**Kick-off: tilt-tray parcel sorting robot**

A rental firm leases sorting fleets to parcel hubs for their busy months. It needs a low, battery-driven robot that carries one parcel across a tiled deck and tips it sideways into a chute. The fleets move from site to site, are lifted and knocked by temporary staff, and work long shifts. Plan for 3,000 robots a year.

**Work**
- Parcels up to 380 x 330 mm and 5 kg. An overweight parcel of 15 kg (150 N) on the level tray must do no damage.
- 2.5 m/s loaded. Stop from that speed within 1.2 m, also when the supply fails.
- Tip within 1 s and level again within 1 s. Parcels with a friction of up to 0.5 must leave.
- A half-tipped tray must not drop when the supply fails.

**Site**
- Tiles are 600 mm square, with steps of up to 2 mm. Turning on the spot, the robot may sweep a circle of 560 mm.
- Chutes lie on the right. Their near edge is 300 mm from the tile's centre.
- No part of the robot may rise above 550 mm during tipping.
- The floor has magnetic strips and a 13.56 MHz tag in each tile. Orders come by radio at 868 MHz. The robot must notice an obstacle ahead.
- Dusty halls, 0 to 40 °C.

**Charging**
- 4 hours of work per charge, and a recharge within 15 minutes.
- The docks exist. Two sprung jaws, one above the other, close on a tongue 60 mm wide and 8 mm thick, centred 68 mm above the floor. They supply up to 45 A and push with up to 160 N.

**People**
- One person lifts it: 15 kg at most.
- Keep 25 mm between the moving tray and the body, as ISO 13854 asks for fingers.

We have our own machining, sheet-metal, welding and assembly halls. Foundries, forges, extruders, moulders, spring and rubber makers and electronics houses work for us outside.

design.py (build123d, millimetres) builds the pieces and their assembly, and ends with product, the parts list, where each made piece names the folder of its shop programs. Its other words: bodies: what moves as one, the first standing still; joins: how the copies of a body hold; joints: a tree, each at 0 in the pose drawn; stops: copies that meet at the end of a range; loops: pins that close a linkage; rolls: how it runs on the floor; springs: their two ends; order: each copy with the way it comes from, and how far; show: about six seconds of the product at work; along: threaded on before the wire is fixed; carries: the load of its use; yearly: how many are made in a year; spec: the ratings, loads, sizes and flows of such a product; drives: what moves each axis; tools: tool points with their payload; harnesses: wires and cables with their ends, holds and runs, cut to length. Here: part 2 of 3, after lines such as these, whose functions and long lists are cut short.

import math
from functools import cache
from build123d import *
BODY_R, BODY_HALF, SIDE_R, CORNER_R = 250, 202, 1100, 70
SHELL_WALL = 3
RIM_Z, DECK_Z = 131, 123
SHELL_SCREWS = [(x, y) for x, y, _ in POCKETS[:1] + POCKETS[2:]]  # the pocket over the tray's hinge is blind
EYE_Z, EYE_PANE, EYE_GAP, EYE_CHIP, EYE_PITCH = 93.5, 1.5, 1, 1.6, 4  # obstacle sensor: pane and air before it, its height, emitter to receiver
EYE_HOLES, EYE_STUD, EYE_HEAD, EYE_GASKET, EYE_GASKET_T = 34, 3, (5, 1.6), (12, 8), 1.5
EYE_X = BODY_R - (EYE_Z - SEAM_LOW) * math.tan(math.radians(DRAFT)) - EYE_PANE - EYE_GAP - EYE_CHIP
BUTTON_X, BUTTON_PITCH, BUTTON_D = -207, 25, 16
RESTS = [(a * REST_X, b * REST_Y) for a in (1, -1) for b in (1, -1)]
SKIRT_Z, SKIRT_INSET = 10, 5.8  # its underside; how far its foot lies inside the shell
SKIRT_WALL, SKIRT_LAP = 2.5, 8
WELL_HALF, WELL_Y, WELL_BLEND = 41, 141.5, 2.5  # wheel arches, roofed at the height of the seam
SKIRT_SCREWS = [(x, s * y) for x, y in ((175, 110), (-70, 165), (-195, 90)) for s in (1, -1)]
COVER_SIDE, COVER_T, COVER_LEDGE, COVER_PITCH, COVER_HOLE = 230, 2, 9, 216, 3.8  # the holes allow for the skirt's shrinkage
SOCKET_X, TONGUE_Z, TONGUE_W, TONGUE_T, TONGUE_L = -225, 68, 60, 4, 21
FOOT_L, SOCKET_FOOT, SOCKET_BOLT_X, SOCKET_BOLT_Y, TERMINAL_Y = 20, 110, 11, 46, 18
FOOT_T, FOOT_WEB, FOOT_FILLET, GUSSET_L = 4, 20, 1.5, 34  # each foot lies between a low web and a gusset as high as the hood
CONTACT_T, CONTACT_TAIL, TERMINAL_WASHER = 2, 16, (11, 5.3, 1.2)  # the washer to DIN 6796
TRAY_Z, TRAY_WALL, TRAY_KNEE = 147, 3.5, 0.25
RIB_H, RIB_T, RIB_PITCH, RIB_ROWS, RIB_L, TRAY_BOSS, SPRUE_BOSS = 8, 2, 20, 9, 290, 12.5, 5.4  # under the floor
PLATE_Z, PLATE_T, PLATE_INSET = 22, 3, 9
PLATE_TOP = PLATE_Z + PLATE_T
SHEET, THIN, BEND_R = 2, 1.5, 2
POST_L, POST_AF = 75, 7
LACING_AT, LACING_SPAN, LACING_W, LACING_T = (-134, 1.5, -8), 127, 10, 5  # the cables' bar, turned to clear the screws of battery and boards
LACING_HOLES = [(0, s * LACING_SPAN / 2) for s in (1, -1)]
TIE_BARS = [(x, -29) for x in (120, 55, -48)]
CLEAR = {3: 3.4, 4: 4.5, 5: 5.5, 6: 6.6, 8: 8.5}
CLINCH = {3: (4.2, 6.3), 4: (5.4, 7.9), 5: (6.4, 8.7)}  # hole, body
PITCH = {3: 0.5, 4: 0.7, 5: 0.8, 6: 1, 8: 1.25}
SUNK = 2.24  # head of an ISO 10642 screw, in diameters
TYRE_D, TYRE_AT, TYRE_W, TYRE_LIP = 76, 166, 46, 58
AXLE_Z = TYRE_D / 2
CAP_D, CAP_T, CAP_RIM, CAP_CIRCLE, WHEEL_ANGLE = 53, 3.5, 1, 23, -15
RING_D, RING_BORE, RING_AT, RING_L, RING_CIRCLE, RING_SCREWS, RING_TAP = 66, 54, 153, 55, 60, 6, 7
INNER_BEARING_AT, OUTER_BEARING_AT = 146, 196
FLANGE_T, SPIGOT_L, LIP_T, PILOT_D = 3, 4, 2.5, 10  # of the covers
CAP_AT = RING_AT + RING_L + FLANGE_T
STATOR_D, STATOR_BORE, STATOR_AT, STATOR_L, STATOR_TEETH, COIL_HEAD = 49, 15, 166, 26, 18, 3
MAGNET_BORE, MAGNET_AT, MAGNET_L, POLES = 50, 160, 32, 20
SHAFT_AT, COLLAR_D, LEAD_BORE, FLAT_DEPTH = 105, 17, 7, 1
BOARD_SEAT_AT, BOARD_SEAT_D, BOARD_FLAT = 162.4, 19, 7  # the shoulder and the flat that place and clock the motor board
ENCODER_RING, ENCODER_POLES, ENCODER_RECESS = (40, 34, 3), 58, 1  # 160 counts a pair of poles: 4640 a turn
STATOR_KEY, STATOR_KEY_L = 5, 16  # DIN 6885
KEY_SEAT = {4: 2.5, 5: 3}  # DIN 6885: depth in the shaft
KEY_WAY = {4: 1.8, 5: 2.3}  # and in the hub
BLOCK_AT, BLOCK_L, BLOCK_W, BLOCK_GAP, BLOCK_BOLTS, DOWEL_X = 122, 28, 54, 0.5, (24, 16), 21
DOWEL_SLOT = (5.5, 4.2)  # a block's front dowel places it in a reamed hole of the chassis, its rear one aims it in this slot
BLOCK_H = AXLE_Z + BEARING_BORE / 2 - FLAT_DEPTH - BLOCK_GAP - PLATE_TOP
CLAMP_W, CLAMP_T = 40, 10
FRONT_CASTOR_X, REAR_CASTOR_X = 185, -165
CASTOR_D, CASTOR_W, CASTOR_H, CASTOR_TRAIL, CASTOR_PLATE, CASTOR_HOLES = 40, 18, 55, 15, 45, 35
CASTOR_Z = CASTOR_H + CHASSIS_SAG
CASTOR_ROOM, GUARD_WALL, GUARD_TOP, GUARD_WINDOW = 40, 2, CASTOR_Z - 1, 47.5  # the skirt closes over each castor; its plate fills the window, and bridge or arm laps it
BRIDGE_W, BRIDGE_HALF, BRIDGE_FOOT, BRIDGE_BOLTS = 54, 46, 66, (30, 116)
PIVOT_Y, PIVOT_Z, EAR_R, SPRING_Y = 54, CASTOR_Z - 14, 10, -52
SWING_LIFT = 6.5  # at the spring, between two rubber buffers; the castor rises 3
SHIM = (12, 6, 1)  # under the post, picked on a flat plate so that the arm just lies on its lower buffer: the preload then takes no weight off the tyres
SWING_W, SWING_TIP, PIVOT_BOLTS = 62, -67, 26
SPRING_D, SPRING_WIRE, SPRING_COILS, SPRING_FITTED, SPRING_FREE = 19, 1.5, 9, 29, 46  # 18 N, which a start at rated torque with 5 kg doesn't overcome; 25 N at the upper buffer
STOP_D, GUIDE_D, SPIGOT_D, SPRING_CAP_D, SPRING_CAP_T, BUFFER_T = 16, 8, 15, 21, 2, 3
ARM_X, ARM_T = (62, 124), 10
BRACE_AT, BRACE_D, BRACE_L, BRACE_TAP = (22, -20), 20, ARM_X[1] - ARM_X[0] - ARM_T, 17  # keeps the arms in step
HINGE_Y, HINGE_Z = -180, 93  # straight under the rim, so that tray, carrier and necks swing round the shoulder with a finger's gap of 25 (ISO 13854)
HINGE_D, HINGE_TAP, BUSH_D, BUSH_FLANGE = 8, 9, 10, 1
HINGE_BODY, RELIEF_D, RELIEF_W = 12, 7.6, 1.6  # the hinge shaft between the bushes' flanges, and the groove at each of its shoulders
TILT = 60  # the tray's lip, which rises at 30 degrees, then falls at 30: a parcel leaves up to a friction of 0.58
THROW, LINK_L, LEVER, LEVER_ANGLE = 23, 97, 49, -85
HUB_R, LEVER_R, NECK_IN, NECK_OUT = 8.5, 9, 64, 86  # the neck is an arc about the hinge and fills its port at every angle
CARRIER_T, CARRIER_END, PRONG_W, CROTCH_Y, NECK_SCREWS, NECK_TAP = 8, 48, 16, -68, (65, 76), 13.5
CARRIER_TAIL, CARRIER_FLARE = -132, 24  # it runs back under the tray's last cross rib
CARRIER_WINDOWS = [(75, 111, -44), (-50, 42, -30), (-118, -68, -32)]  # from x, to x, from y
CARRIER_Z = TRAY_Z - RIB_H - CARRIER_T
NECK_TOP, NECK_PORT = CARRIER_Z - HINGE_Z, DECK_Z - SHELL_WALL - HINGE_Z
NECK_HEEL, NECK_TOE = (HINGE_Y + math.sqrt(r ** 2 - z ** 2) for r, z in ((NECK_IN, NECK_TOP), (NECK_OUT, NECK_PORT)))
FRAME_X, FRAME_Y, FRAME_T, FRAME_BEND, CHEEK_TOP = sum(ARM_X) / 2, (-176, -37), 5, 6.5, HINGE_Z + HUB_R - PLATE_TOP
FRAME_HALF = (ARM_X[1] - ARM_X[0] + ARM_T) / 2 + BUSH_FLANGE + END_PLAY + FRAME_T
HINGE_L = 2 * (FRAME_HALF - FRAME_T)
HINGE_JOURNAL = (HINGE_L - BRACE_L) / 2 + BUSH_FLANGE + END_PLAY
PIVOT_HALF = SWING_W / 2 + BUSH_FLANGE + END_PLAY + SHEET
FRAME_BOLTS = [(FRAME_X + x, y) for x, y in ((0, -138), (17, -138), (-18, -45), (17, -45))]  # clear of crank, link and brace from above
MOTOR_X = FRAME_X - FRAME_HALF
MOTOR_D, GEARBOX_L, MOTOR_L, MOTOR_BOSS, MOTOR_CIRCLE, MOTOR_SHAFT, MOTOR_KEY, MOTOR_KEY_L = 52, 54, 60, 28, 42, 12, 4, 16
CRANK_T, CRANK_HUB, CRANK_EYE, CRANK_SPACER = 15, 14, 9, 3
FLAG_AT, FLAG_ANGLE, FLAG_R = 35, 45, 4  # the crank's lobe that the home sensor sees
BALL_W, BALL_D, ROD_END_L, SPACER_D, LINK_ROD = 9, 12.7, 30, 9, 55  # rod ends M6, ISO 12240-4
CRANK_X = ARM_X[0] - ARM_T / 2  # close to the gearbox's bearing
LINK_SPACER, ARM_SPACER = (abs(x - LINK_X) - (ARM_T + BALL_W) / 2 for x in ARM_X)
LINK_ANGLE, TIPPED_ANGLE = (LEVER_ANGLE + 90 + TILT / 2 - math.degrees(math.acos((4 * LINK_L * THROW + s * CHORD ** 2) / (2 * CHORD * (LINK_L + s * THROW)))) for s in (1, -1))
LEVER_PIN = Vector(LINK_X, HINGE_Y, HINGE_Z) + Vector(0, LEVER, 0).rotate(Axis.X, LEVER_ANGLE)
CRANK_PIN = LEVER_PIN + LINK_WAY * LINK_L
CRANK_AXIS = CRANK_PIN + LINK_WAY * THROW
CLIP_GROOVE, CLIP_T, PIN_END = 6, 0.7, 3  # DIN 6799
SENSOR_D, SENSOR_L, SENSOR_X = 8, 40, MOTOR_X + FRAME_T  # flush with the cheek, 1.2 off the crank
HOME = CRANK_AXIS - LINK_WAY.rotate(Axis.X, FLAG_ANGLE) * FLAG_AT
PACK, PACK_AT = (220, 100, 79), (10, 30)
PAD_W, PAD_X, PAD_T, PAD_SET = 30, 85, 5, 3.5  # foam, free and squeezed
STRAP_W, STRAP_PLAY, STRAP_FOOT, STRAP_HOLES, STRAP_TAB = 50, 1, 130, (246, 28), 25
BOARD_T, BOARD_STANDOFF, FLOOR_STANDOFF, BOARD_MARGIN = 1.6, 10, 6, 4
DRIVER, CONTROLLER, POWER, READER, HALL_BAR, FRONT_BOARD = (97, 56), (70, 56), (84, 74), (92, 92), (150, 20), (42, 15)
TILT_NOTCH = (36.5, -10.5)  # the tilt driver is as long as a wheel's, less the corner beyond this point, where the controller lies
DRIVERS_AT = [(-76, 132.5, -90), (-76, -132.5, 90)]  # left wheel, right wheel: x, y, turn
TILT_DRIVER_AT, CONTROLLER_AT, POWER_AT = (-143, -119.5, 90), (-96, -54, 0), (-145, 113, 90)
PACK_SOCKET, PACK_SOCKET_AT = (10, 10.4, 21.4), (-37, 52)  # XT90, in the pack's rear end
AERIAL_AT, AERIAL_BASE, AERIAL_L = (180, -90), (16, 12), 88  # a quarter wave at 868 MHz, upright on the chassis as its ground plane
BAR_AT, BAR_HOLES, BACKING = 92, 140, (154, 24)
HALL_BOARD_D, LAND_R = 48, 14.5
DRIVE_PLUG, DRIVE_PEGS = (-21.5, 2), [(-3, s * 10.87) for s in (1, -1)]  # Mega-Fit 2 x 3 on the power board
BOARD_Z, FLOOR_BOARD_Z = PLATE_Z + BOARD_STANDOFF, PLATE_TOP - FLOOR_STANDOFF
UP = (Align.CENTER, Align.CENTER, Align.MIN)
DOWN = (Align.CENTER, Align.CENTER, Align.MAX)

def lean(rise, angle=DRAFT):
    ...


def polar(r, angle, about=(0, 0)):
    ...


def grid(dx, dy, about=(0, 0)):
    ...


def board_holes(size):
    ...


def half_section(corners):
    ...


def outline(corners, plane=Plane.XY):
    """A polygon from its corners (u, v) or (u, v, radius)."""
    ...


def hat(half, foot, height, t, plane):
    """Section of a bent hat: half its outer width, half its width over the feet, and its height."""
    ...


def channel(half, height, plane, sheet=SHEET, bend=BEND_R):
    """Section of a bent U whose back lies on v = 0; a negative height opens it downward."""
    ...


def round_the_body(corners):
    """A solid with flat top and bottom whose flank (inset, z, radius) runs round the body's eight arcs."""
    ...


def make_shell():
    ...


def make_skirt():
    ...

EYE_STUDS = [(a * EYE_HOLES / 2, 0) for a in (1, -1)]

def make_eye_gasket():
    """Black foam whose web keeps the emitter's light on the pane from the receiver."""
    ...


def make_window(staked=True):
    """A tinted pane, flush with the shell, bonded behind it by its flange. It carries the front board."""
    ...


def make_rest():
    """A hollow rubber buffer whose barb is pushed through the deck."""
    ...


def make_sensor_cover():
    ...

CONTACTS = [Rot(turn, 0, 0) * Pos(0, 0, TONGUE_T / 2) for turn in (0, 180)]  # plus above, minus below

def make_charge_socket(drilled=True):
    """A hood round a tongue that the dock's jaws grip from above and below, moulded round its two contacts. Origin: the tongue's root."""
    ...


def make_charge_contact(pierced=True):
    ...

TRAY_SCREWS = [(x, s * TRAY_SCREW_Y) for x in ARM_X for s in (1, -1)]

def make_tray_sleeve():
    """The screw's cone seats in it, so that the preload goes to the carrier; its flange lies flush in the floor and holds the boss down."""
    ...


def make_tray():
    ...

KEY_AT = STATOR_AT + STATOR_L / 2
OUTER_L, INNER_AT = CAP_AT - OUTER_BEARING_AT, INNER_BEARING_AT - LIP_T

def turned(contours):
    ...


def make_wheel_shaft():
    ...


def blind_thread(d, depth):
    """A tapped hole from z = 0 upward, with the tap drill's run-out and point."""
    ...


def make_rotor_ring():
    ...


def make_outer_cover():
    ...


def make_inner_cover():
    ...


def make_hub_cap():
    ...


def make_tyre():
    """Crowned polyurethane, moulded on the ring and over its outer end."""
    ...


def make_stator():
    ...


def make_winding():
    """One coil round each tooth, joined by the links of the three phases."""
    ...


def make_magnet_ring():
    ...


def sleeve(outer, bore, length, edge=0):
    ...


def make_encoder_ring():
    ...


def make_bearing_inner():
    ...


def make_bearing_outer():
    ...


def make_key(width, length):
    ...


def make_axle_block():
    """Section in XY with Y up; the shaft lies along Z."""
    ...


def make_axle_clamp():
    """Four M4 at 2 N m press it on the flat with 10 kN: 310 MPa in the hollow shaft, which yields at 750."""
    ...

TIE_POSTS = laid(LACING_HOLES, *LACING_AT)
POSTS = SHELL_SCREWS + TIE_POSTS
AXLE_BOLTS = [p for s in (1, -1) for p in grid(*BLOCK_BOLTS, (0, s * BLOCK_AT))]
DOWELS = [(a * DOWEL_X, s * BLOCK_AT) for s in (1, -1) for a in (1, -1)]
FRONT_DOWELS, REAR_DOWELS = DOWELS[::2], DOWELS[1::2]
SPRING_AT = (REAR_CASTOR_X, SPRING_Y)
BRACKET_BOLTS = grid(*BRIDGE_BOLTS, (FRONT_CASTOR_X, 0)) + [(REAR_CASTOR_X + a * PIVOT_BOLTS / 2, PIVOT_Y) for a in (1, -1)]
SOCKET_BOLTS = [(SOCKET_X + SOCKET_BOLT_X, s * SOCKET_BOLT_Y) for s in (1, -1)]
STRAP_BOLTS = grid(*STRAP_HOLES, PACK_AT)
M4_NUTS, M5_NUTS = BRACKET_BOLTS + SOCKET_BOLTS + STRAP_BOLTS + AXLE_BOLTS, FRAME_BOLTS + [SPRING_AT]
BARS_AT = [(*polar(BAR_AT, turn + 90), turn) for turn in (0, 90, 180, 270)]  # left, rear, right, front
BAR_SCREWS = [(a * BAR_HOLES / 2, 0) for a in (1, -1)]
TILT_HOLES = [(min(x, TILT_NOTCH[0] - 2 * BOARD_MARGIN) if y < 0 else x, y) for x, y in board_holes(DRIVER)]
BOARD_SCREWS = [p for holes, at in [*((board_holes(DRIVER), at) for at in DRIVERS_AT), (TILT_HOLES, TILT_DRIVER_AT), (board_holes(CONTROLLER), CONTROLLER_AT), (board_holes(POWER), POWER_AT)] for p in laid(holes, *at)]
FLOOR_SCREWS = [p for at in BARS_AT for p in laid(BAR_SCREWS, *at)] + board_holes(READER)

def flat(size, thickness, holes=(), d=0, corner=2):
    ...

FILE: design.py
def make_chassis():
    with BuildPart() as plate:
        add(round_the_body([(PLATE_INSET, 0), (PLATE_INSET, PLATE_T)]))
        with BuildSketch():
            with GridLocations(0, 2 * WELL_Y + 90, 1, 2):  # wheels
                RectangleRounded(2 * WELL_HALF + 10, 100, 8)
            with Locations((FRONT_CASTOR_X, 0), (REAR_CASTOR_X, 0)):
                Circle(CASTOR_ROOM + GUARD_WALL + 0.5)
            RectangleRounded(READER[0] - 16, READER[1] - 16, 12)  # keeps metal off the reader's aerial
            with Locations((100, 135)):  # lightening
                RectangleRounded(84, 54, 12)
            for x, y in TIE_BARS:
                with Locations((x, y + 4), (x, y - 4)):
                    SlotOverall(8, 3.5)
            with Locations(*REAR_DOWELS):
                SlotOverall(*DOWEL_SLOT)
            for d, places in ((CLEAR[4], POSTS + [AERIAL_AT]), (CLINCH[4][0], M4_NUTS + SKIRT_SCREWS), (CLINCH[5][0], M5_NUTS), (CLINCH[3][0], BOARD_SCREWS + FLOOR_SCREWS), (4, FRONT_DOWELS)):
                with Locations(*places):
                    Circle(d / 2)
        extrude(amount=PLATE_T, mode=Mode.SUBTRACT)
    return plate.part


def make_castor_bridge():
    """A hat over the front castor."""
    top = CASTOR_Z + SHEET - PLATE_TOP
    with BuildPart() as bridge:
        extrude(hat(BRIDGE_HALF, BRIDGE_FOOT, top, SHEET, Plane.YZ), BRIDGE_W / 2, both=True)
        fillet([e for e in bridge.edges().filter_by(Axis.Z) if abs(e.center().Y) > BRIDGE_FOOT - 1], 3)
        with Locations(*grid(CASTOR_HOLES, CASTOR_HOLES)):
            Hole(CLINCH[4][0] / 2)
        with Locations(*grid(*BRIDGE_BOLTS)):
            Hole(CLEAR[4] / 2)
    return bridge.part


def make_pivot_bracket():
    eye = PIVOT_Z - PLATE_TOP
    with BuildPart() as bracket:
        extrude(channel(PIVOT_HALF, eye + EAR_R, Plane.XZ), EAR_R, both=True)
        fillet(bracket.edges().filter_by(Axis.X).group_by(Axis.Z)[-1], EAR_R - 3)
        with Locations(Plane.YZ), Locations((0, eye)):
            Hole(HINGE_D / 2)
        with GridLocations(PIVOT_BOLTS, 0, 2, 1):
            Hole(CLEAR[4] / 2)
    return bracket.part


def make_castor_arm():
    """Origin: on its top, over the castor."""
    eye = PIVOT_Z - CASTOR_Z - SHEET
    half = SWING_W / 2 - SHEET - BEND_R - 1
    with BuildPart() as arm:
        extrude(channel(SWING_W / 2, eye - EAR_R, Plane.XZ.offset(-PIVOT_Y)), EAR_R, both=True)
        fillet(arm.edges().filter_by(Axis.X).group_by(Axis.Z)[0], EAR_R - 3)
        extrude(outline([(half, PIVOT_Y), (-half, PIVOT_Y), (-half, -CASTOR_PLATE / 2 - 3, 10), (-12, SWING_TIP, 6), (12, SWING_TIP, 6), (half, -CASTOR_PLATE / 2 - 3, 10)]), -SHEET)
        with Locations(Plane.YZ), Locations((PIVOT_Y, eye)):
            Hole(BUSH_D / 2)
        with Locations(*grid(CASTOR_HOLES, CASTOR_HOLES)):
            Hole(CLINCH[4][0] / 2)
        with BuildSketch(), Locations((0, SPRING_Y - 1)):
            SlotOverall(GUIDE_D + 5, GUIDE_D + 1, rotation=90)
        extrude(amount=-SHEET, mode=Mode.SUBTRACT)
    return arm.part


def bored(outside, bore):
    return outside, [(bore, outside[-1][1], 0.3), (bore, 0)]


SPRING_POST_Z = PLATE_TOP + SHIM[2]
STOP_H, GUIDE_H = CASTOR_Z - BUFFER_T - SPRING_POST_Z, CASTOR_Z + SHEET + SWING_LIFT + BUFFER_T - SPRING_POST_Z
SPRING_CAP_L = SPRING_CAP_T + SPRING_FITTED - SWING_LIFT - BUFFER_T
SPRING_POST_TURN = bored([(STOP_D, 0), (STOP_D, STOP_H, 0.3), (GUIDE_D, STOP_H), (GUIDE_D, GUIDE_H, 0.3)], CLEAR[5])
SPRING_CAP_TURN = bored([(SPRING_CAP_D, 0), (SPRING_CAP_D, SPRING_CAP_T, 0.3), (SPIGOT_D, SPRING_CAP_T), (SPIGOT_D, SPRING_CAP_L, 0.5)], CLEAR[5])


def spacer_turn(length):
    return bored([(SPACER_D, 0), (SPACER_D, length, 0.3)], 6.1)


def pin_turn(half):
    """A hinge pin through a U of that outer half width, with a groove for an E-clip at each end."""
    d, length = HINGE_D - 0.04, 2 * (half + PIN_END)
    end = [(d, 0, 0.5), (d, PIN_END - CLIP_T - 0.1), (CLIP_GROOVE, PIN_END - CLIP_T - 0.1), (CLIP_GROOVE, PIN_END - 0.05), (d, PIN_END - 0.05)]
    return end + [(c[0], length - c[1], *c[2:]) for c in end[::-1]], [(0, length), (0, 0)]


def revolved(contours):
    with BuildPart() as piece:
        revolve(turned(contours), Axis.Z)
    return piece.part


def make_spring_post():
    return revolved(SPRING_POST_TURN)


def make_spring_cap():
    return revolved(SPRING_CAP_TURN)


def make_pivot_pin():
    return revolved(pin_turn(PIVOT_HALF))


def make_castor_spring():
    return sleeve(SPRING_D, SPRING_D - 2 * SPRING_WIRE, SPRING_FITTED)


def make_castor_plate():
    with BuildPart() as plate:
        with Locations((0, 0, -2)):
            add(flat((CASTOR_PLATE, CASTOR_PLATE), 2, grid(CASTOR_HOLES, CASTOR_HOLES), CLEAR[4], 4))
        revolve(half_section([(0, -1), (24, -1), (29, -5), (7, -5), (7, -10.2), (10, -10.2), (8, -11.5), (0, -11.5)]), Axis.Z)  # upper race and king pin
    return plate.part


CASTOR_AXLE = (-CASTOR_TRAIL, 0, CASTOR_D / 2 - CASTOR_H)


def make_castor_fork():
    with BuildPart() as fork:
        extrude(channel(CASTOR_W / 2 + 3.5, -CASTOR_H, Plane.YZ.shift_origin((0, 0, -8))), CASTOR_D, both=True)
        extrude(outline([(14, -7), (-14, -7), (-CASTOR_TRAIL - 8, CASTOR_AXLE[2] - 6, 5), (5 - CASTOR_TRAIL, CASTOR_AXLE[2] - 6, 5), (14, -14)], Plane.XZ), CASTOR_D, both=True, mode=Mode.INTERSECT)
        with Locations((0, 0, -8)):  # lower race
            Cone(15.5, 14.5, 2.9, align=UP)
        Hole(3.6)
        with Locations(Location(CASTOR_AXLE, (90, 0, 0))):
            Cylinder(2.5, CASTOR_W + 8.5)
    return fork.part


def make_castor_wheel():
    with BuildPart() as wheel:
        with Locations(Location(CASTOR_AXLE, (90, 0, 0))):
            Cylinder(CASTOR_D / 2, CASTOR_W)
            fillet(wheel.edges().filter_by(GeomType.CIRCLE), 4)
            Cylinder(6, CASTOR_W + 2.6)
            Hole(2.55)
    return wheel.part


def make_post():
    with BuildPart() as post:
        with BuildSketch():
            RegularPolygon(POST_AF / 2, 6, major_radius=False)
        extrude(amount=POST_L)
        with Locations((0, 0, 0), (0, 0, POST_L)):
            Cylinder(2, 24, mode=Mode.SUBTRACT)
    return post.part


def make_lacing_bar():
    return flat((LACING_W, LACING_SPAN + 12), LACING_T, LACING_HOLES, CLEAR[4], 3)


def make_battery():
    with BuildPart() as pack:
        Box(*PACK, align=UP)
        fillet(pack.edges(), 3)
        with Locations(((PACK_SOCKET[0] - PACK[0]) / 2, *PACK_SOCKET_AT)):
            Box(*PACK_SOCKET, mode=Mode.SUBTRACT)
    return pack.part


def make_aerial():
    d, high = AERIAL_BASE
    return revolved(([(d, 0), (d, high, 2), (7, high), (5, AERIAL_L, 1)], [(0, AERIAL_L), (0, 8), (4, 8), (4, 0)]))


STRAP_H = PACK[2] + 2 * PAD_SET + SHEET


def make_battery_pad():
    return flat((PAD_W, PACK[1] - 10), PAD_T, corner=4)


def make_battery_strap():
    half, side = PACK[0] / 2 + STRAP_PLAY + SHEET, PACK[1] / 2 + STRAP_PLAY + SHEET
    with BuildPart() as strap:
        extrude(hat(half, STRAP_FOOT, STRAP_H, SHEET, Plane.XZ), STRAP_W / 2, both=True)
        extrude(channel(side, -STRAP_TAB, Plane.YZ.shift_origin((0, 0, STRAP_H))), STRAP_W / 2, both=True)
        fillet([e for e in strap.edges().filter_by(Axis.Z) if e.length < SHEET + 0.1], 4)
        with Locations(*grid(*STRAP_HOLES)):
            Hole(CLEAR[4] / 2)
    return strap.part


def make_driver_board():
    return flat(DRIVER, BOARD_T, board_holes(DRIVER), 3.2)


def make_tilt_driver_board():
    (x, y), (u, v) = (side / 2 for side in DRIVER), TILT_NOTCH
    with BuildPart() as board:
        extrude(outline([(*corner, 2) for corner in ((-x, -y), (u, -y), (u, v), (x, v), (x, y), (-x, y))]), BOARD_T)
        with Locations(*TILT_HOLES):
            Hole(1.6)
    return board.part


def make_controller_board():
    return flat(CONTROLLER, BOARD_T, board_holes(CONTROLLER), 3.2)


def make_power_board(pegs=True):
    with BuildPart() as board:
        add(flat(POWER, BOARD_T, board_holes(POWER), 3.2))
        if pegs:
            with Locations(DRIVE_PLUG), Locations(*DRIVE_PEGS):
                Hole(1.5)
    return board.part


def make_reader_board():
    return flat(READER, BOARD_T, board_holes(READER), 3.2)


def make_hall_bar():
    return flat(HALL_BAR, BOARD_T, BAR_SCREWS, 3.2)


def make_front_board():
    return flat(FRONT_BOARD, BOARD_T, EYE_STUDS, EYE_STUD + 0.15)


def make_motor_board():
    with BuildPart() as board:
        Cylinder(HALL_BOARD_D / 2, BOARD_T, align=UP)
        with BuildSketch() as hole:
            Circle(COLLAR_D / 2 + 0.1)
            split(bisect_by=Plane.YZ.offset(BOARD_FLAT + 0.05), keep=Keep.BOTTOM)
            fillet(hole.vertices().group_by(Axis.X)[-1], 1)
        extrude(amount=BOARD_T, mode=Mode.SUBTRACT)
    return board.part


def make_backing_plate():
    return flat(BACKING, THIN, BAR_SCREWS, CLEAR[4])


def make_bar_pad():
    return flat(BACKING, FLOOR_STANDOFF - PLATE_T - THIN, BAR_SCREWS, CLEAR[4])


# ---------------------------------------------------------------- tilt drive
MOTOR_AT, HOME_AT, HINGE_AT = ((y, z - PLATE_TOP) for y, z in ((CRANK_AXIS.Y, CRANK_AXIS.Z), (HOME.Y, HOME.Z), (HINGE_Y, HINGE_Z)))
MOTOR_SCREWS = [polar(MOTOR_CIRCLE / 2, LINK_ANGLE + 45 + 90 * k, MOTOR_AT) for k in range(4)]
LEVER_AT = polar(LEVER, LEVER_ANGLE)
CARRIER_SCREWS = [(x, HINGE_Y + y) for x in ARM_X for y in NECK_SCREWS]
# Countersunk M5 holes of the frame: the mouth, and the way in along X
FRAME_SINKS = [((s * FRAME_HALF, *HINGE_AT), -s) for s in (1, -1)] + [((FRAME_T - FRAME_HALF, *at), -1) for at in MOTOR_SCREWS]


def make_motor_bracket(drilled=True):
    """One U for the whole tilt drive: the motor on its rear cheek, the hinge shaft screwed between both."""
    (out, end), low, round_motor = FRAME_Y, 28, 30
    nose = [(HINGE_Y - HUB_R, CHEEK_TOP, HUB_R), (HINGE_Y - HUB_R, CHEEK_TOP - 2 * HUB_R, 10), (out, low - 8, 10)]
    cheeks = {-1: [(end, low - 8, 10), (MOTOR_AT[0] + round_motor, low + 8, 10), (MOTOR_AT[0] + round_motor, MOTOR_AT[1] + round_motor + 2, 20), (HINGE_Y + 12, CHEEK_TOP, 30)],
              1: [(end, low, 4), (HINGE_Y + 60, low, 10), (HINGE_Y + 10, CHEEK_TOP, 9)]}
    with BuildPart() as frame:
        for side, profile in cheeks.items():
            extrude(outline([(out, -1), (end, -1), *profile, *nose], Plane.YZ), side * FRAME_HALF)
        extrude(channel(FRAME_HALF, DECK_Z, Plane.XZ, FRAME_T, FRAME_BEND), BODY_HALF, mode=Mode.INTERSECT)
        with BuildSketch(Plane.YZ):
            for d, at in [(MOTOR_BOSS + 0.3, MOTOR_AT)] + [(SENSOR_D, HOME_AT)] * drilled:
                with Locations(at):
                    Circle(d / 2)
        extrude(amount=-FRAME_HALF, mode=Mode.SUBTRACT)
        with Locations(*[(x - FRAME_X, y) for x, y in FRAME_BOLTS]):
            Hole(CLEAR[5] / 2)
        if drilled:
            with Locations(*[Location(at, (0, -90 * way, 0)) for at, way in FRAME_SINKS]):
                CounterSinkHole(CLEAR[5] / 2, SUNK * 5 / 2, FRAME_T, 90)
    return frame.part


def arm_plan():
    """The gooseneck about its hinge: hub, lever, a web that lies just under the deck when tipped, and the neck that rises through the deck."""
    far, back, low, toe = 2 * NECK_OUT, LEVER_AT[0] - LEVER_R, LEVER_AT[1] - LEVER_R, NECK_TOE - HINGE_Y
    brow = ((NECK_PORT - 2) / math.sin(math.radians(TILT)), 0)
    throat = polar(NECK_IN, math.degrees(math.asin((NECK_PORT - 2) / NECK_IN)) - TILT)
    with BuildSketch(mode=Mode.PRIVATE) as hollow:
        Circle(NECK_IN)
        add(outline([(-far, 0), (*brow, 10), polar(far, -TILT, brow), (far, far), (-far, far)]), mode=Mode.INTERSECT)
    with BuildSketch(mode=Mode.PRIVATE) as plan:
        add(outline([(-HUB_R, NECK_TOP), (-HUB_R, -HUB_R, 20), (back, low / 2, 20), (back, low, LEVER_R), (far, low), (far, NECK_TOP)]))
        Circle(NECK_OUT, mode=Mode.INTERSECT)
        add(hollow.sketch, mode=Mode.SUBTRACT)
        Circle(HUB_R)
        add(outline([(NECK_IN, NECK_PORT), (toe, NECK_PORT), (toe, NECK_TOP), (NECK_IN, NECK_TOP)]))  # the carrier's seat
        for corner, radius in ((throat, 6), ((HUB_R, 0), 2), ((NECK_IN, low), 10)):
            fillet(plan.vertices().sort_by_distance((*corner, 0))[0], radius)
    return plan.sketch


def tray_arm(rear):
    outside = Location((0, 0, 0), (180, 0, 0)) if rear else Location((0, 0, ARM_T))
    with BuildPart() as arm:
        extrude(arm_plan(), ARM_T)
        Hole(BUSH_D / 2)
        chamfer([e for e in arm.edges().filter_by(GeomType.CIRCLE) if e.is_closed and e.radius < BUSH_D], 0.4)
        with Locations(Pos(LEVER_AT) * outside):
            if rear:
                Hole(3)  # M6
            else:
                CounterSinkHole(3.05, SUNK * 6 / 2, counter_sink_angle=90)
        with Locations(Pos(BRACE_AT) * outside):
            CounterSinkHole(CLEAR[8] / 2, SUNK * 8 / 2, counter_sink_angle=90)
        with Locations(*[Location((y, NECK_TOP, ARM_T / 2), (90, 0, 0)) for y in NECK_SCREWS]):
            add(blind_thread(5, NECK_TAP), mode=Mode.SUBTRACT)
    return arm.part


def make_rear_arm():
    return tray_arm(True)


def make_front_arm():
    return tray_arm(False)


def carrier_plan():
    """A frame under the tray's ribs, as far behind the middle as before it, with two prongs that lie on the arms' necks."""
    (back, rear), (front, nose) = ((x - PRONG_W / 2, x + PRONG_W / 2) for x in ARM_X)
    heel, root, crotch = round(NECK_HEEL), round(NECK_TOE) + 3, (front - rear) / 4
    with BuildSketch(mode=Mode.PRIVATE) as plan:
        add(outline([(nose, CARRIER_END, 6), (nose, heel, 3), (front, heel, 3), (front, root, 30), (front - crotch, CROTCH_Y, 10), (rear + crotch, CROTCH_Y, 10), (rear, root, 30), (rear, heel, 3),
                     (back, heel, 3), (back, root, 20), (back - CARRIER_FLARE, CROTCH_Y, 30), (CARRIER_TAIL, -CARRIER_END, 10), (CARRIER_TAIL, CARRIER_END, 10)]))
        for x0, x1, y in CARRIER_WINDOWS:
            add(outline([(x0, y, 12), (x1, y, 12), (x1, CARRIER_END - PRONG_W, 12), (x0, CARRIER_END - PRONG_W, 12)]), mode=Mode.SUBTRACT)
    return plan.sketch


def make_tray_carrier():
    """It stays above the closed deck, and goes on after the shell."""
    with BuildPart() as carrier:
        extrude(carrier_plan(), CARRIER_T)
        for d, places in ((CLEAR[5], CARRIER_SCREWS), (4, TRAY_SCREWS)):  # the tray's are M4
            with Locations(*places):
                Hole(d / 2)
    return carrier.part


def make_arm_brace():
    with BuildPart() as brace:
        Cylinder(BRACE_D / 2, BRACE_L, align=UP)
        with Locations(Location(), Location((0, 0, BRACE_L), (180, 0, 0))):
            add(blind_thread(8, BRACE_TAP), mode=Mode.SUBTRACT)
    return brace.part


def crank_plan():
    """Hub, eye and the sensor's lobe, joined by their tangents."""
    lobes = [((0, 0), CRANK_HUB), ((THROW, 0), CRANK_EYE), (polar(FLAG_AT, FLAG_ANGLE), FLAG_R)]
    flanks = [math.degrees(math.atan2(b[1] - a[1], b[0] - a[0]) - math.acos((r - s) / math.dist(a, b))) for (a, r), (b, s) in zip(lobes, lobes[1:] + lobes[:1])]
    with BuildSketch(mode=Mode.PRIVATE) as plan:
        with BuildLine():
            arcs = [CenterArc(at, r, flanks[k - 1], (flanks[k] - flanks[k - 1]) % 360) for k, (at, r) in enumerate(lobes)]
            for k, arc in enumerate(arcs):
                Line(arcs[k - 1] @ 1, arc @ 0)
        make_face()
    return plan.sketch


def make_crank():
    with BuildPart() as crank:
        extrude(crank_plan(), CRANK_T)
        Hole(MOTOR_SHAFT / 2)
        chamfer([e for e in crank.edges().filter_by(GeomType.CIRCLE) if e.is_closed], 0.4)
        with Locations((THROW, 0)):
            Hole(3)  # M6
        with Locations((-MOTOR_SHAFT / 2, 0)):  # keyway, DIN 6885
            Box(2 * KEY_WAY[MOTOR_KEY], MOTOR_KEY, CRANK_T, align=UP, mode=Mode.SUBTRACT)
        with BuildSketch(Plane.YZ), Locations((0, CRANK_T / 2)):  # M4 set screw on the key
            Circle(2)
        extrude(amount=-CRANK_HUB, mode=Mode.SUBTRACT)
    return crank.part


HINGE_END = [(HINGE_D - 0.04, 0, 0.3), (HINGE_D - 0.04, HINGE_JOURNAL - RELIEF_W), (RELIEF_D, HINGE_JOURNAL - RELIEF_W), (RELIEF_D, HINGE_JOURNAL), (HINGE_BODY, HINGE_JOURNAL, 0.3)]
HINGE_TURN = (HINGE_END + [(d, HINGE_L - z, *edge) for d, z, *edge in HINGE_END[::-1]], [(0, HINGE_L), (0, 0)])


def make_hinge_shaft():
    """It stands still and ties the cheeks together; its shoulders and the brace set the arms' end play."""
    with BuildPart() as shaft:
        revolve(turned(HINGE_TURN), Axis.Z)
        with Locations(Location(), Location((0, 0, HINGE_L), (180, 0, 0))):
            add(blind_thread(5, HINGE_TAP), mode=Mode.SUBTRACT)
    return shaft.part


def make_link_spacer():
    return revolved(spacer_turn(LINK_SPACER))


def make_arm_spacer():
    return revolved(spacer_turn(ARM_SPACER))


def make_crank_spacer():
    return revolved(spacer_turn(CRANK_SPACER))

def make_tilt_motor():
    with BuildPart() as motor:
        revolve(half_section([(MOTOR_SHAFT + 0.1, 2), (MOTOR_BOSS, 2, 0.5), (MOTOR_BOSS, 0), (MOTOR_D, 0, 0.8), (MOTOR_D, -GEARBOX_L, 0.5), (MOTOR_D - 3, -GEARBOX_L), (MOTOR_D - 3, -GEARBOX_L - 4),
                              (MOTOR_D, -GEARBOX_L - 4, 0.5), (MOTOR_D, -GEARBOX_L - MOTOR_L, 2), (0, -GEARBOX_L - MOTOR_L), (0, -12.1), (MOTOR_SHAFT + 0.1, -12.1)]), Axis.Z)
        with PolarLocations(MOTOR_CIRCLE / 2, 4, 45):
            Cylinder(2.5, 10, align=DOWN, mode=Mode.SUBTRACT)
    return motor.part


def make_tilt_motor_shaft():
    end = CRANK_X + CRANK_T - MOTOR_X
    with BuildPart() as shaft:
        revolve(half_section([(0, -12), (MOTOR_SHAFT - 0.02, -12), (MOTOR_SHAFT - 0.02, end, 0.5), (0, end)]), Axis.Z)
        with BuildSketch(Plane.YZ.offset(MOTOR_SHAFT / 2 - KEY_SEAT[MOTOR_KEY])), Locations((0, end - 1 - MOTOR_KEY_L / 2)):
            SlotOverall(MOTOR_KEY_L, MOTOR_KEY, rotation=90)
        extrude(amount=MOTOR_KEY, mode=Mode.SUBTRACT)
    return shaft.part


def make_rod_end():
    """The ball's bore lies along Y, the shank points to -Z."""
    head, width = 18, 6.75
    with BuildPart() as body:
        Cylinder(head / 2, width, rotation=(90, 0, 0))
        fillet(body.edges().filter_by(GeomType.CIRCLE), 0.15 * width)
        with Locations((0, 0, -ROD_END_L)):
            Cylinder(5, ROD_END_L - BALL_D / 4 - head / 4, align=UP)
        with BuildSketch(Plane.XY.offset(-ROD_END_L)):
            RegularPolygon(5.5, 6, major_radius=False)
        extrude(amount=5)
        with Locations((0, 0, -ROD_END_L)):
            Cylinder(3, 12, align=UP, mode=Mode.SUBTRACT)
        with GridLocations(0, width, 1, 2):
            Cylinder(0.35 * BALL_D + 0.15 * head, 0.1 * width, rotation=(90, 0, 0), mode=Mode.SUBTRACT)
        Sphere(BALL_D / 2 + 0.03, mode=Mode.SUBTRACT)
    return body.part


def make_rod_end_ball():
    with BuildPart() as ball:
        Sphere(BALL_D / 2)
        Box(BALL_D, BALL_W, BALL_D, mode=Mode.INTERSECT)
        Cylinder(3, BALL_W, rotation=(90, 0, 0), mode=Mode.SUBTRACT)
    return ball.part


def make_home_sensor():
    return revolved(([(SENSOR_D, 0, 0.4), (SENSOR_D, SENSOR_L - 4), (6, SENSOR_L - 4), (5, SENSOR_L)], [(0, SENSOR_L), (0, 0)]))


# ---------------------------------------------------------------- standard parts
def make_bush(length):
    with BuildPart() as bush:
        with Locations((0, 0, BUSH_FLANGE - length)):
            Cylinder(BUSH_D / 2, length, align=UP)
        chamfer(bush.edges().filter_by(GeomType.CIRCLE).sort_by(Axis.Z)[0], 0.8, lean(0.8, 30), reference=bush.faces().filter_by(GeomType.CYLINDER)[0])
        Cylinder(7.5, BUSH_FLANGE, align=UP)
        Hole(HINGE_D / 2)
        rims = bush.edges().filter_by(GeomType.CIRCLE).group_by(Axis.Z)[-1].sort_by(SortBy.RADIUS)
        chamfer(rims[0], 0.3)
        fillet(rims[-1], 0.2)
    return bush.part


@cache
def make_screw(standard, d, length):
    with BuildPart() as screw:
        tip = [(d, -length, 0.12 * d), (0, -length)]
        if standard == "ISO4762":
            top, key, head = d, d - 1, 1.5 * d + 1
            revolve(half_section([(0, top), (head, top, 0.1 * d), (head, 0), (d, 0), *tip]), Axis.Z)
        elif standard == "ISO7380":
            top, key, r = 0.55 * d, (d + 1) / 2, 0.95 * d
            with BuildSketch(Plane.XZ):
                with BuildLine():
                    ThreePointArc((0.4 * d, top), (0.72 * d, 0.39 * d), (r, 0.1 * d))
                    Polyline((r, 0.1 * d), (r, 0), (d / 2, 0), (d / 2, 0.12 * d - length), (0.38 * d, -length), (0, -length), (0, top), (0.4 * d, top))
                make_face()
            revolve(axis=Axis.Z)
        elif standard == "ISO10642":
            top, key = 0, {4: 2.5, 5: 3, 6: 4, 8: 5}[d]
            revolve(half_section([(0, 0), (SUNK * d, 0), (d, (1 - SUNK) * d / 2), *tip]), Axis.Z)
        else:
            top, key = 0, d / 2
            revolve(half_section([(0, 0), (d, 0), *tip]), Axis.Z)
        with BuildSketch(Plane.XY.offset(top)):
            RegularPolygon(key / 2, 6, major_radius=False)
        extrude(amount=-0.4 * d, mode=Mode.SUBTRACT)
    return screw.part


def make_nut(d, flats, height):
    with BuildPart() as nut:
        with BuildSketch():
            RegularPolygon(flats / 2, 6, major_radius=False)
            Circle(d / 2, mode=Mode.SUBTRACT)
        extrude(amount=height)
    return nut.part


@cache
def make_clinch_nut(d):
    hole, body = CLINCH[d]
    return revolved(([(hole, -0.9), (hole, 0), (body, 0), (body, 2)], [(d, 2), (d, -0.9)]))


def make_rod(d, length):
    return revolved(([(d, 0, d / 10), (d, length, d / 10)], [(0, length), (0, 0)]))


def make_clip():
    with BuildPart() as clip:
        with BuildSketch():
            Circle(CLIP_GROOVE)
            Circle(CLIP_GROOVE / 2, mode=Mode.SUBTRACT)
            with Locations((CLIP_GROOVE, 0)):
                Rectangle(2 * CLIP_GROOVE, 0.85 * CLIP_GROOVE, mode=Mode.SUBTRACT)
        extrude(amount=CLIP_T)
    return clip.part


BUTTON_DEPTH, BUTTON_TAB = 26, 7


def make_button():
    with BuildPart() as body:
        revolve(half_section([(0, 5), (12, 5, 0.5), (12, 1), (12.6, 1), (12.6, 2), (18, 2, 0.8), (18, 0), (BUTTON_D, 0), (BUTTON_D, -15), (14, -15), (14, -BUTTON_DEPTH), (0, -BUTTON_DEPTH)]), Axis.Z)
        with Locations((4, 0, -BUTTON_DEPTH), (-4, 0, -BUTTON_DEPTH)):
            Box(0.5, 2.8, BUTTON_TAB, align=DOWN)
    return body.part


# ---------------------------------------------------------------- places
OVER = Rot(180, 0, 0)
AXLES = [Plane((0, 0, AXLE_Z), x_dir=(0, 0, 1), z_dir=(0, s, 0)).location for s in (1, -1)]  # left, right
ROTORS = [axle * Rot(0, 0, WHEEL_ANGLE) for axle in AXLES]
CASTORS = [Pos(x, 0, CASTOR_Z) for x in (FRONT_CASTOR_X, REAR_CASTOR_X)]
CASTOR_SCREWS = [p for x in (FRONT_CASTOR_X, REAR_CASTOR_X) for p in grid(CASTOR_HOLES, CASTOR_HOLES, (x, 0))]
LACING = Pos(*LACING_AT[:2], PLATE_TOP + POST_L) * Rot(0, 0, LACING_AT[2])
SOCKET = Pos(SOCKET_X, 0, TONGUE_Z)
TERMINALS = [(SOCKET_X + SOCKET_BOLT_X, TERMINAL_Y, TONGUE_Z + TONGUE_T / 2 + CONTACT_T), (SOCKET_X + SOCKET_BOLT_X, -TERMINAL_Y, TONGUE_Z - TONGUE_T / 2)]
BUTTONS = [Pos(BUTTON_X, k * BUTTON_PITCH, DECK_Z) for k in (1, 0, -1)]  # power, stop, start
PACK_Z = PLATE_TOP + PAD_SET
SPRING_Z = CASTOR_Z + SHEET
SPRING_TOP = SPRING_Z + SPRING_FITTED + SPRING_CAP_T


def forward(x, y, z, turn=0):
    """A piece whose Z points forward and whose X, turned so far, points left."""
    return Pos(x, y, z) * Plane.YZ.location * Rot(0, 0, turn)


def level(points, z, turn=Location()):
    return [Pos(x, y, z) * turn for x, y in points]


MOTOR = forward(MOTOR_X, CRANK_AXIS.Y, CRANK_AXIS.Z, LINK_ANGLE)
CRANK = forward(CRANK_X, CRANK_AXIS.Y, CRANK_AXIS.Z, LINK_ANGLE + 180)
LINK_ENDS = [forward(*CRANK_PIN, LINK_ANGLE + 180), forward(*LEVER_PIN, LINK_ANGLE)]
BRACE = forward(FRAME_X, HINGE_Y + BRACE_AT[0], HINGE_Z + BRACE_AT[1])
HINGE = forward(FRAME_X, HINGE_Y, HINGE_Z)
ALONG_LINK = Plane((0, 0, 0), x_dir=(0, -1, 0), z_dir=(-1, 0, 0)).location
EYE = forward(EYE_X, 0, EYE_Z)

if __name__ == "__main__":
    shaft, ring, outer_cover, inner_cover, hub_cap, tyre = make_wheel_shaft(), make_rotor_ring(), make_outer_cover(), make_inner_cover(), make_hub_cap(), make_tyre()
    stator, winding, magnets, encoder_ring, motor_board = make_stator(), make_winding(), make_magnet_ring(), make_encoder_ring(), make_motor_board()
    bearing_inner, bearing_outer, stator_key = make_bearing_inner(), make_bearing_outer(), make_key(STATOR_KEY, STATOR_KEY_L)
    block, clamp, dowel, post, rest, contact = make_axle_block(), make_axle_clamp(), make_rod(4, 10), make_post(), make_rest(), make_charge_contact()
    castor_plate, castor_fork, castor_wheel, buffer = make_castor_plate(), make_castor_fork(), make_castor_wheel(), sleeve(SPIGOT_D, GUIDE_D + 0.4, BUFFER_T)
    driver, hall_bar, backing, bar_pad, battery_pad = make_driver_board(), make_hall_bar(), make_backing_plate(), make_bar_pad(), make_battery_pad()
    rod_end, ball, hinge_bush, pivot_bush, clip = make_rod_end(), make_rod_end_ball(), make_bush(9.5), make_bush(5.5), make_clip()
    standoff, floor_standoff = sleeve(CLINCH[3][0], 3, BOARD_STANDOFF), sleeve(CLINCH[3][0], 3, FLOOR_STANDOFF)
    button, button_nut, tray_sleeve, terminal_washer = make_button(), make_nut(BUTTON_D, 18, 3), make_tray_sleeve(), sleeve(*TERMINAL_WASHER)
    jam_nut, sensor_nut, terminal_nut, insert = make_nut(6, 10, 3), make_nut(8, 13, 4), make_nut(5, 8, 4.7), revolved(([(4, -4), (4, 0)], [(3, 0), (3, -4)]))
    m3x6, m3x8, m4x8, m4x10, m5x12, m5x20 = (make_screw("ISO7380", *size) for size in ((3, 6), (3, 8), (4, 8), (4, 10), (5, 12), (5, 20)))
    bearings = [axle * Pos(0, 0, at) for axle in AXLES for at in (INNER_BEARING_AT, OUTER_BEARING_AT)]
    bars = [Pos(x, y, FLOOR_BOARD_Z) * Rot(0, 0, turn) for x, y, turn in BARS_AT]
    assembly = Compound(children=[
        Pos(0, 0, PLATE_Z) * make_chassis(),  # Chassis-1
        *[at * make_clinch_nut(4) for at in level(M4_NUTS, PLATE_Z, OVER)],  # Bracket nut
        *[at * make_clinch_nut(5) for at in level(M5_NUTS, PLATE_Z, OVER)],  # Unit nut
        *[at * make_clinch_nut(4) for at in level(SKIRT_SCREWS, PLATE_TOP)],  # Skirt nut
        *[at * standoff for at in level(BOARD_SCREWS, PLATE_Z)],  # Board standoff
        *[at * floor_standoff for at in level(FLOOR_SCREWS, PLATE_TOP, OVER)],  # Floor standoff
        *[at * post for at in level(POSTS, PLATE_TOP)],  # Post
        *[at * m4x10 for at in level(POSTS, PLATE_Z, OVER)],  # Post screw
        LACING * make_lacing_bar(),  # Lacing bar-1
        *[at * make_screw("ISO7380", 4, 12) for at in level(TIE_POSTS, PLATE_TOP + POST_L + LACING_T)],  # Lacing screw
        *[at * Pos(0, 0, PLATE_Z - THIN - FLOOR_BOARD_Z) * backing for at in bars],  # Backing plate
        *[at * bar_pad for at in bars],  # Bar pad
        *[at * OVER * hall_bar for at in bars],  # Hall bar
        Pos(0, 0, FLOOR_BOARD_Z) * OVER * make_reader_board(),  # Reader board-1
        *[at * m3x6 for at in level(FLOOR_SCREWS, FLOOR_BOARD_Z - BOARD_T, OVER)],  # Floor screw
        *[Pos(0, s * BLOCK_AT, PLATE_TOP) * Rot(90, 0, 0) * block for s in (1, -1)],  # Axle block
        *[at * dowel for at in level(DOWELS, PLATE_Z)],  # Dowel
        *[Pos(0, s * BLOCK_AT, PLATE_TOP + BLOCK_H + BLOCK_GAP) * clamp for s in (1, -1)],  # Axle clamp
        *[at * make_screw("ISO4762", 4, 35) for at in level(AXLE_BOLTS, PLATE_TOP + BLOCK_H + BLOCK_GAP + CLAMP_T)],  # Axle screw
        *[at * Pos(0, 0, SHAFT_AT) * shaft for at in AXLES],  # Wheel shaft
        *[at * Pos(STATOR_BORE / 2 - KEY_SEAT[STATOR_KEY], 0, KEY_AT) * Rot(0, 90, 0) * stator_key for at in AXLES],  # Stator key
        *[at * Pos(0, 0, STATOR_AT) * stator for at in AXLES],  # Stator
        *[at * Pos(0, 0, STATOR_AT) * winding for at in AXLES],  # Winding
        *[at * Pos(0, 0, BOARD_SEAT_AT) * OVER * motor_board for at in AXLES],  # Motor board
        *[at * bearing_inner for at in bearings],  # Bearing inner ring
        *[at * bearing_outer for at in bearings],  # Bearing outer ring
        *[at * Pos(0, 0, RING_AT) * ring for at in ROTORS],  # Rotor ring
        *[at * Pos(0, 0, MAGNET_AT) * magnets for at in ROTORS],  # Magnet ring
        *[at * Pos(0, 0, TYRE_AT) * tyre for at in ROTORS],  # Tyre
        *[at * Pos(0, 0, OUTER_BEARING_AT) * outer_cover for at in ROTORS],  # Outer cover
        *[at * Pos(0, 0, INNER_AT) * inner_cover for at in ROTORS],  # Inner cover
        *[at * Pos(0, 0, RING_AT + SPIGOT_L - ENCODER_RECESS) * encoder_ring for at in ROTORS],  # Encoder ring
        *[at * Pos(*polar(RING_CIRCLE / 2, 360 / RING_SCREWS * k), RING_AT - FLANGE_T) * OVER * m3x8 for at in ROTORS for k in range(RING_SCREWS)],  # Rotor screw
        *[at * Pos(0, 0, CAP_AT) * hub_cap for at in ROTORS],  # Hub cap
        *[at * Pos(*polar(CAP_CIRCLE / 2, 120 * k), CAP_AT + CAP_T) * make_screw("ISO10642", 4, 10) for at in ROTORS for k in range(3)],  # Hub screw
        Pos(FRONT_CASTOR_X, 0, PLATE_TOP) * make_castor_bridge(),  # Castor bridge-1
        Pos(REAR_CASTOR_X, PIVOT_Y, PLATE_TOP) * make_pivot_bracket(),  # Pivot bracket-1
        *[at * m4x8 for at in level(BRACKET_BOLTS, PLATE_TOP + SHEET)],  # Bracket screw
        Pos(REAR_CASTOR_X, 0, SPRING_Z) * make_castor_arm(),  # Castor arm-1
        *[Pos(REAR_CASTOR_X + s * SWING_W / 2, PIVOT_Y, PIVOT_Z) * Rot(0, 90 * s, 0) * pivot_bush for s in (-1, 1)],  # Pivot bush
        forward(REAR_CASTOR_X - PIVOT_HALF - PIN_END, PIVOT_Y, PIVOT_Z) * make_pivot_pin(),  # Pivot pin-1
        Pos(*SPRING_AT, PLATE_TOP) * sleeve(*SHIM),  # Castor shim-1
        Pos(*SPRING_AT, SPRING_POST_Z) * make_spring_post(),  # Spring post-1
        Pos(*SPRING_AT, SPRING_Z) * make_castor_spring(),  # Castor spring-1
        Pos(*SPRING_AT, SPRING_TOP) * OVER * make_spring_cap(),  # Spring cap-1
        *[Pos(*SPRING_AT, z) * buffer for z in (SPRING_Z + SWING_LIFT, CASTOR_Z - BUFFER_T)],  # Castor buffer
        Pos(*SPRING_AT, SPRING_TOP) * make_screw("ISO4762", 5, 70),  # Spring screw-1
        *[at * castor_plate for at in CASTORS],  # Castor plate
        *[at * castor_fork for at in CASTORS],  # Castor fork
        *[at * castor_wheel for at in CASTORS],  # Castor wheel
        *[at * make_clinch_nut(4) for at in level(CASTOR_SCREWS, CASTOR_Z + SHEET)],  # Castor nut
        *[at * m4x8 for at in level(CASTOR_SCREWS, CASTOR_Z - 2, OVER)],  # Castor screw
        Pos(FRAME_X, 0, PLATE_TOP) * make_motor_bracket(),  # Motor bracket-1
        *[at * m5x12 for at in level(FRAME_BOLTS, PLATE_TOP + FRAME_T)],  # Frame screw
        MOTOR * make_tilt_motor(),  # Tilt motor-1
        MOTOR * make_tilt_motor_shaft(),  # Tilt motor shaft-1
        *[forward(MOTOR_X + FRAME_T, y, PLATE_TOP + z) * make_screw("ISO10642", 5, 12) for y, z in MOTOR_SCREWS],  # Motor screw
        CRANK * Pos(KEY_SEAT[MOTOR_KEY] - MOTOR_SHAFT / 2, 0, CRANK_T - 1 - MOTOR_KEY_L / 2) * Rot(0, -90, 0) * make_key(MOTOR_KEY, MOTOR_KEY_L),  # Crank key-1
        CRANK * make_crank(),  # Crank-1
        CRANK * Pos(KEY_SEAT[MOTOR_KEY] - MOTOR_SHAFT / 2 - MOTOR_KEY - 6, 0, CRANK_T / 2) * Rot(0, -90, 0) * make_screw("ISO4026", 4, 6),  # Set screw-1
        CRANK * Pos(THROW, 0, CRANK_T) * make_crank_spacer(),  # Crank spacer-1
        LINK_ENDS[0] * Pos(0, 0, BALL_W / 2) * make_screw("ISO4762", 6, 25),  # Crank screw-1
        *[at * ALONG_LINK * rod_end for at in LINK_ENDS],  # Rod end
        *[at * ALONG_LINK * ball for at in LINK_ENDS],  # Rod end ball
        LINK_ENDS[0] * Rot(0, 90, 0) * Pos(0, 0, (LINK_L + LINK_ROD) / 2) * make_rod(6, -LINK_ROD),  # Link rod-1
        *[at * Rot(0, 90, 0) * Pos(0, 0, ROD_END_L) * jam_nut for at in LINK_ENDS],  # Jam nut
        forward(ARM_X[0] - ARM_T / 2, HINGE_Y, HINGE_Z) * make_rear_arm(),  # Rear arm-1
        forward(ARM_X[1] - ARM_T / 2, HINGE_Y, HINGE_Z) * make_front_arm(),  # Front arm-1
        BRACE * Pos(0, 0, -BRACE_L / 2) * make_arm_brace(),  # Arm brace-1
        *[BRACE * turn * Pos(0, 0, BRACE_L / 2 + ARM_T) * make_screw("ISO10642", 8, 25) for turn in (OVER, Location())],  # Brace screw
        LINK_ENDS[1] * OVER * Pos(0, 0, BALL_W / 2) * make_link_spacer(),  # Link spacer-1
        LINK_ENDS[1] * Pos(0, 0, BALL_W / 2) * make_arm_spacer(),  # Arm spacer-1
        forward(ARM_X[1] + ARM_T / 2, LEVER_PIN.Y, LEVER_PIN.Z) * make_screw("ISO10642", 6, 70),  # Lever screw-1
        *[Pos(x + s * ARM_T / 2, HINGE_Y, HINGE_Z) * Rot(0, 90 * s, 0) * hinge_bush for x, s in zip(ARM_X, (1, -1))],  # Hinge bush
        HINGE * Pos(0, 0, -HINGE_L / 2) * make_hinge_shaft(),  # Hinge shaft-1
        *[HINGE * turn * Pos(0, 0, FRAME_HALF) * make_screw("ISO10642", 5, 12) for turn in (OVER, Location())],  # Hinge screw
        *[Pos(REAR_CASTOR_X + s * (PIVOT_HALF + 0.07 + CLIP_T / 2) - CLIP_T / 2, PIVOT_Y, PIVOT_Z) * Rot(0, 90, 0) * clip for s in (-1, 1)],  # Clip
        forward(SENSOR_X, HOME.Y, HOME.Z) * OVER * make_home_sensor(),  # Home sensor-1
        forward(MOTOR_X, HOME.Y, HOME.Z) * OVER * sensor_nut,  # Sensor nut-1
        Pos(*PACK_AT, PACK_Z) * make_battery(),  # Battery-1
        *[Pos(PACK_AT[0] + a * PAD_X, PACK_AT[1], z) * battery_pad for z in (PACK_Z - PAD_T, PACK_Z + PACK[2]) for a in (1, -1)],  # Battery pad
        Pos(*PACK_AT, PLATE_TOP) * make_battery_strap(),  # Battery strap-1
        *[at * m4x8 for at in level(STRAP_BOLTS, PLATE_TOP + SHEET)],  # Strap screw
        *[Pos(x, y, BOARD_Z) * Rot(0, 0, turn) * driver for x, y, turn in DRIVERS_AT],  # Driver board
        Pos(*TILT_DRIVER_AT[:2], BOARD_Z) * Rot(0, 0, TILT_DRIVER_AT[2]) * make_tilt_driver_board(),  # Tilt driver board-1
        Pos(*CONTROLLER_AT[:2], BOARD_Z) * Rot(0, 0, CONTROLLER_AT[2]) * make_controller_board(),  # Controller board-1
        Pos(*POWER_AT[:2], BOARD_Z) * Rot(0, 0, POWER_AT[2]) * make_power_board(),  # Power board-1
        *[at * m3x6 for at in level(BOARD_SCREWS, BOARD_Z + BOARD_T)],  # Board screw
        Pos(*AERIAL_AT, PLATE_TOP) * make_aerial(),  # Aerial-1
        Pos(*AERIAL_AT, PLATE_Z) * OVER * m4x10,  # Aerial screw-1
        EYE * Pos(0, 0, -BOARD_T) * make_front_board(),  # Front board-1
        EYE * Pos(0, 0, EYE_CHIP) * make_eye_gasket(),  # Eye gasket-1
        SOCKET * make_charge_socket(),  # Charge socket-1
        *[SOCKET * at * contact for at in CONTACTS],  # Charge contact
        *[Pos(*at) * make_screw("ISO4762", 5, 12) for at in TERMINALS],  # Terminal screw
        *[Pos(x, y, z - CONTACT_T) * OVER * terminal_washer for x, y, z in TERMINALS],  # Terminal washer
        *[Pos(x, y, z - CONTACT_T - TERMINAL_WASHER[2]) * OVER * terminal_nut for x, y, z in TERMINALS],  # Terminal nut
        *[at * m4x10 for at in level(SOCKET_BOLTS, PLATE_TOP + FOOT_T)],  # Socket screw
        Location() * make_skirt(),  # Skirt-1
        *[at * m4x8 for at in level(SKIRT_SCREWS, PLATE_Z - SKIRT_WALL, OVER)],  # Skirt screw
        *[at * insert for at in level(grid(COVER_PITCH, COVER_PITCH), SKIRT_Z + COVER_T, OVER)],  # Cover insert
        Pos(0, 0, SKIRT_Z) * make_sensor_cover(),  # Sensor cover-1
        *[at * m3x6 for at in level(grid(COVER_PITCH, COVER_PITCH), SKIRT_Z, OVER)],  # Cover screw
        Location() * make_shell(),  # Shell-1
        Location() * make_window(),  # Window-1
        *[at * rest for at in level(RESTS, DECK_Z)],  # Tray rest
        BUTTONS[0] * button,  # Power button-1
        BUTTONS[1] * button,  # Stop button-1
        BUTTONS[2] * button,  # Start button-1
        *[at * Pos(0, 0, -SHELL_WALL) * OVER * button_nut for at in BUTTONS],  # Switch nut
        *[at * m4x10 for at in level(SHELL_SCREWS, PLATE_TOP + POST_L + SHELL_WALL)],  # Shell screw
        Pos(0, 0, CARRIER_Z) * make_tray_carrier(),  # Tray carrier-1
        *[at * m5x20 for at in level(CARRIER_SCREWS, CARRIER_Z + CARRIER_T)],  # Carrier screw
        Pos(0, 0, TRAY_Z) * make_tray(),  # Tray-1
        *[at * tray_sleeve for at in level(TRAY_SCREWS, TRAY_Z - RIB_H)],  # Tray sleeve
        *[at * make_screw("ISO10642", 4, 20) for at in level(TRAY_SCREWS, TRAY_Z + TRAY_WALL)],  # Tray screw
    ])


# ---------------------------------------------------------------- product
def copies(name, *which):
    """copies("Pin", 3) are Pin-1 to Pin-3; copies("Pin", 4, 6) are Pin-4 to Pin-6."""
    return [f"{name}-{k}" for k in range(which[0] if len(which) > 1 else 1, which[-1] + 1)]


def made(name, material, finish, **more):
    return {name: {"folder": name.lower().replace(" ", "_"), "material": material, "finish": finish, **more}}


def unit(name, material, finish, grams, **more):
    return {"bought": name, "material": material, "finish": finish, "grams": grams, **more}


def thread(d, start, end, male=False, pitch=None):
    return {"male": male, "d": d, "pitch": pitch or PITCH[d], "from": list(start), "to": list(end)}


def put(names, way=None, travel=30):
    return {"put": [names] if isinstance(names, str) else names, **({"from": list(way), "travel": travel} if way else {})}


def hinge(name, on, at, axis, moves=None, **more):
    return {"name": name, "type": "hinge", "on": on, "moves": moves or name, "at": list(at), "axis": list(axis), **more}


ABOVE, BELOW, FRONT, REAR, LEFT, RIGHT = (0, 0, 1), (0, 0, -1), (1, 0, 0), (-1, 0, 0), (0, 1, 0), (0, -1, 0)
YELLOW, BLACK, ZINC, BOARD = "#ffb400 plastic", "#1a1a1c plastic", "zinc steel", "green plastic"
HUB_MOTOR = "frameless outer-rotor brushless motor 54 x 26, 18 slots, 20 poles, 24 V, 100 W, 1.2 N m, 630 rpm"
GEAR_MOTOR = "brushless planetary gear motor 52 mm with Hall sensors, 24 V, 80 W, 70:1, 43 rpm, 12.5 N m rated, 25 N m peak"
CASTOR = "swivel castor, top plate 45 x 45, 40 x 18 polyurethane on ball bearings, 30 kg"
ROD_END = "female rod end M6, right-hand, bore 6, 6.8 kN"
SWITCHES = {"Power": ("latching", "#202020 plastic"), "Stop": ("latching, normally closed", "#d8261c plastic"), "Start": ("momentary", "#8c9088 plastic")}
SWING = [0, round(math.degrees(math.atan(SWING_LIFT / (PIVOT_Y - SPRING_Y + SPIGOT_D / 2))), 1)]
NECK_THREADS = [thread(5, (y, NECK_TOP, ARM_T / 2), (y, NECK_TOP - NECK_TAP, ARM_T / 2)) for y in NECK_SCREWS]


def wheel_copies(n):
    return [f"{name}-{n}" for name in ("Tyre", "Rotor ring", "Magnet ring", "Outer cover", "Inner cover", "Encoder ring", "Hub cap")] + \
        copies("Bearing outer ring", 2 * n - 1, 2 * n) + copies("Rotor screw", RING_SCREWS * (n - 1) + 1, RING_SCREWS * n) + copies("Hub screw", 3 * n - 2, 3 * n)


def wheel_joins(n):
    pairs = [("Tyre", "Rotor ring", "overmould"), ("Magnet ring", "Rotor ring", "glue"), ("Outer cover", "Rotor ring", "glue"), ("Encoder ring", "Inner cover", "glue"),
             ("Stator", "Wheel shaft", "glue"), ("Motor board", "Wheel shaft", "glue")]
    return [[f"{a}-{n}", f"{b}-{n}", how] for a, b, how in pairs] + \
        [[f"Bearing outer ring-{2 * n - 1}", f"Inner cover-{n}", "press"], [f"Bearing outer ring-{2 * n}", f"Outer cover-{n}", "press"]]
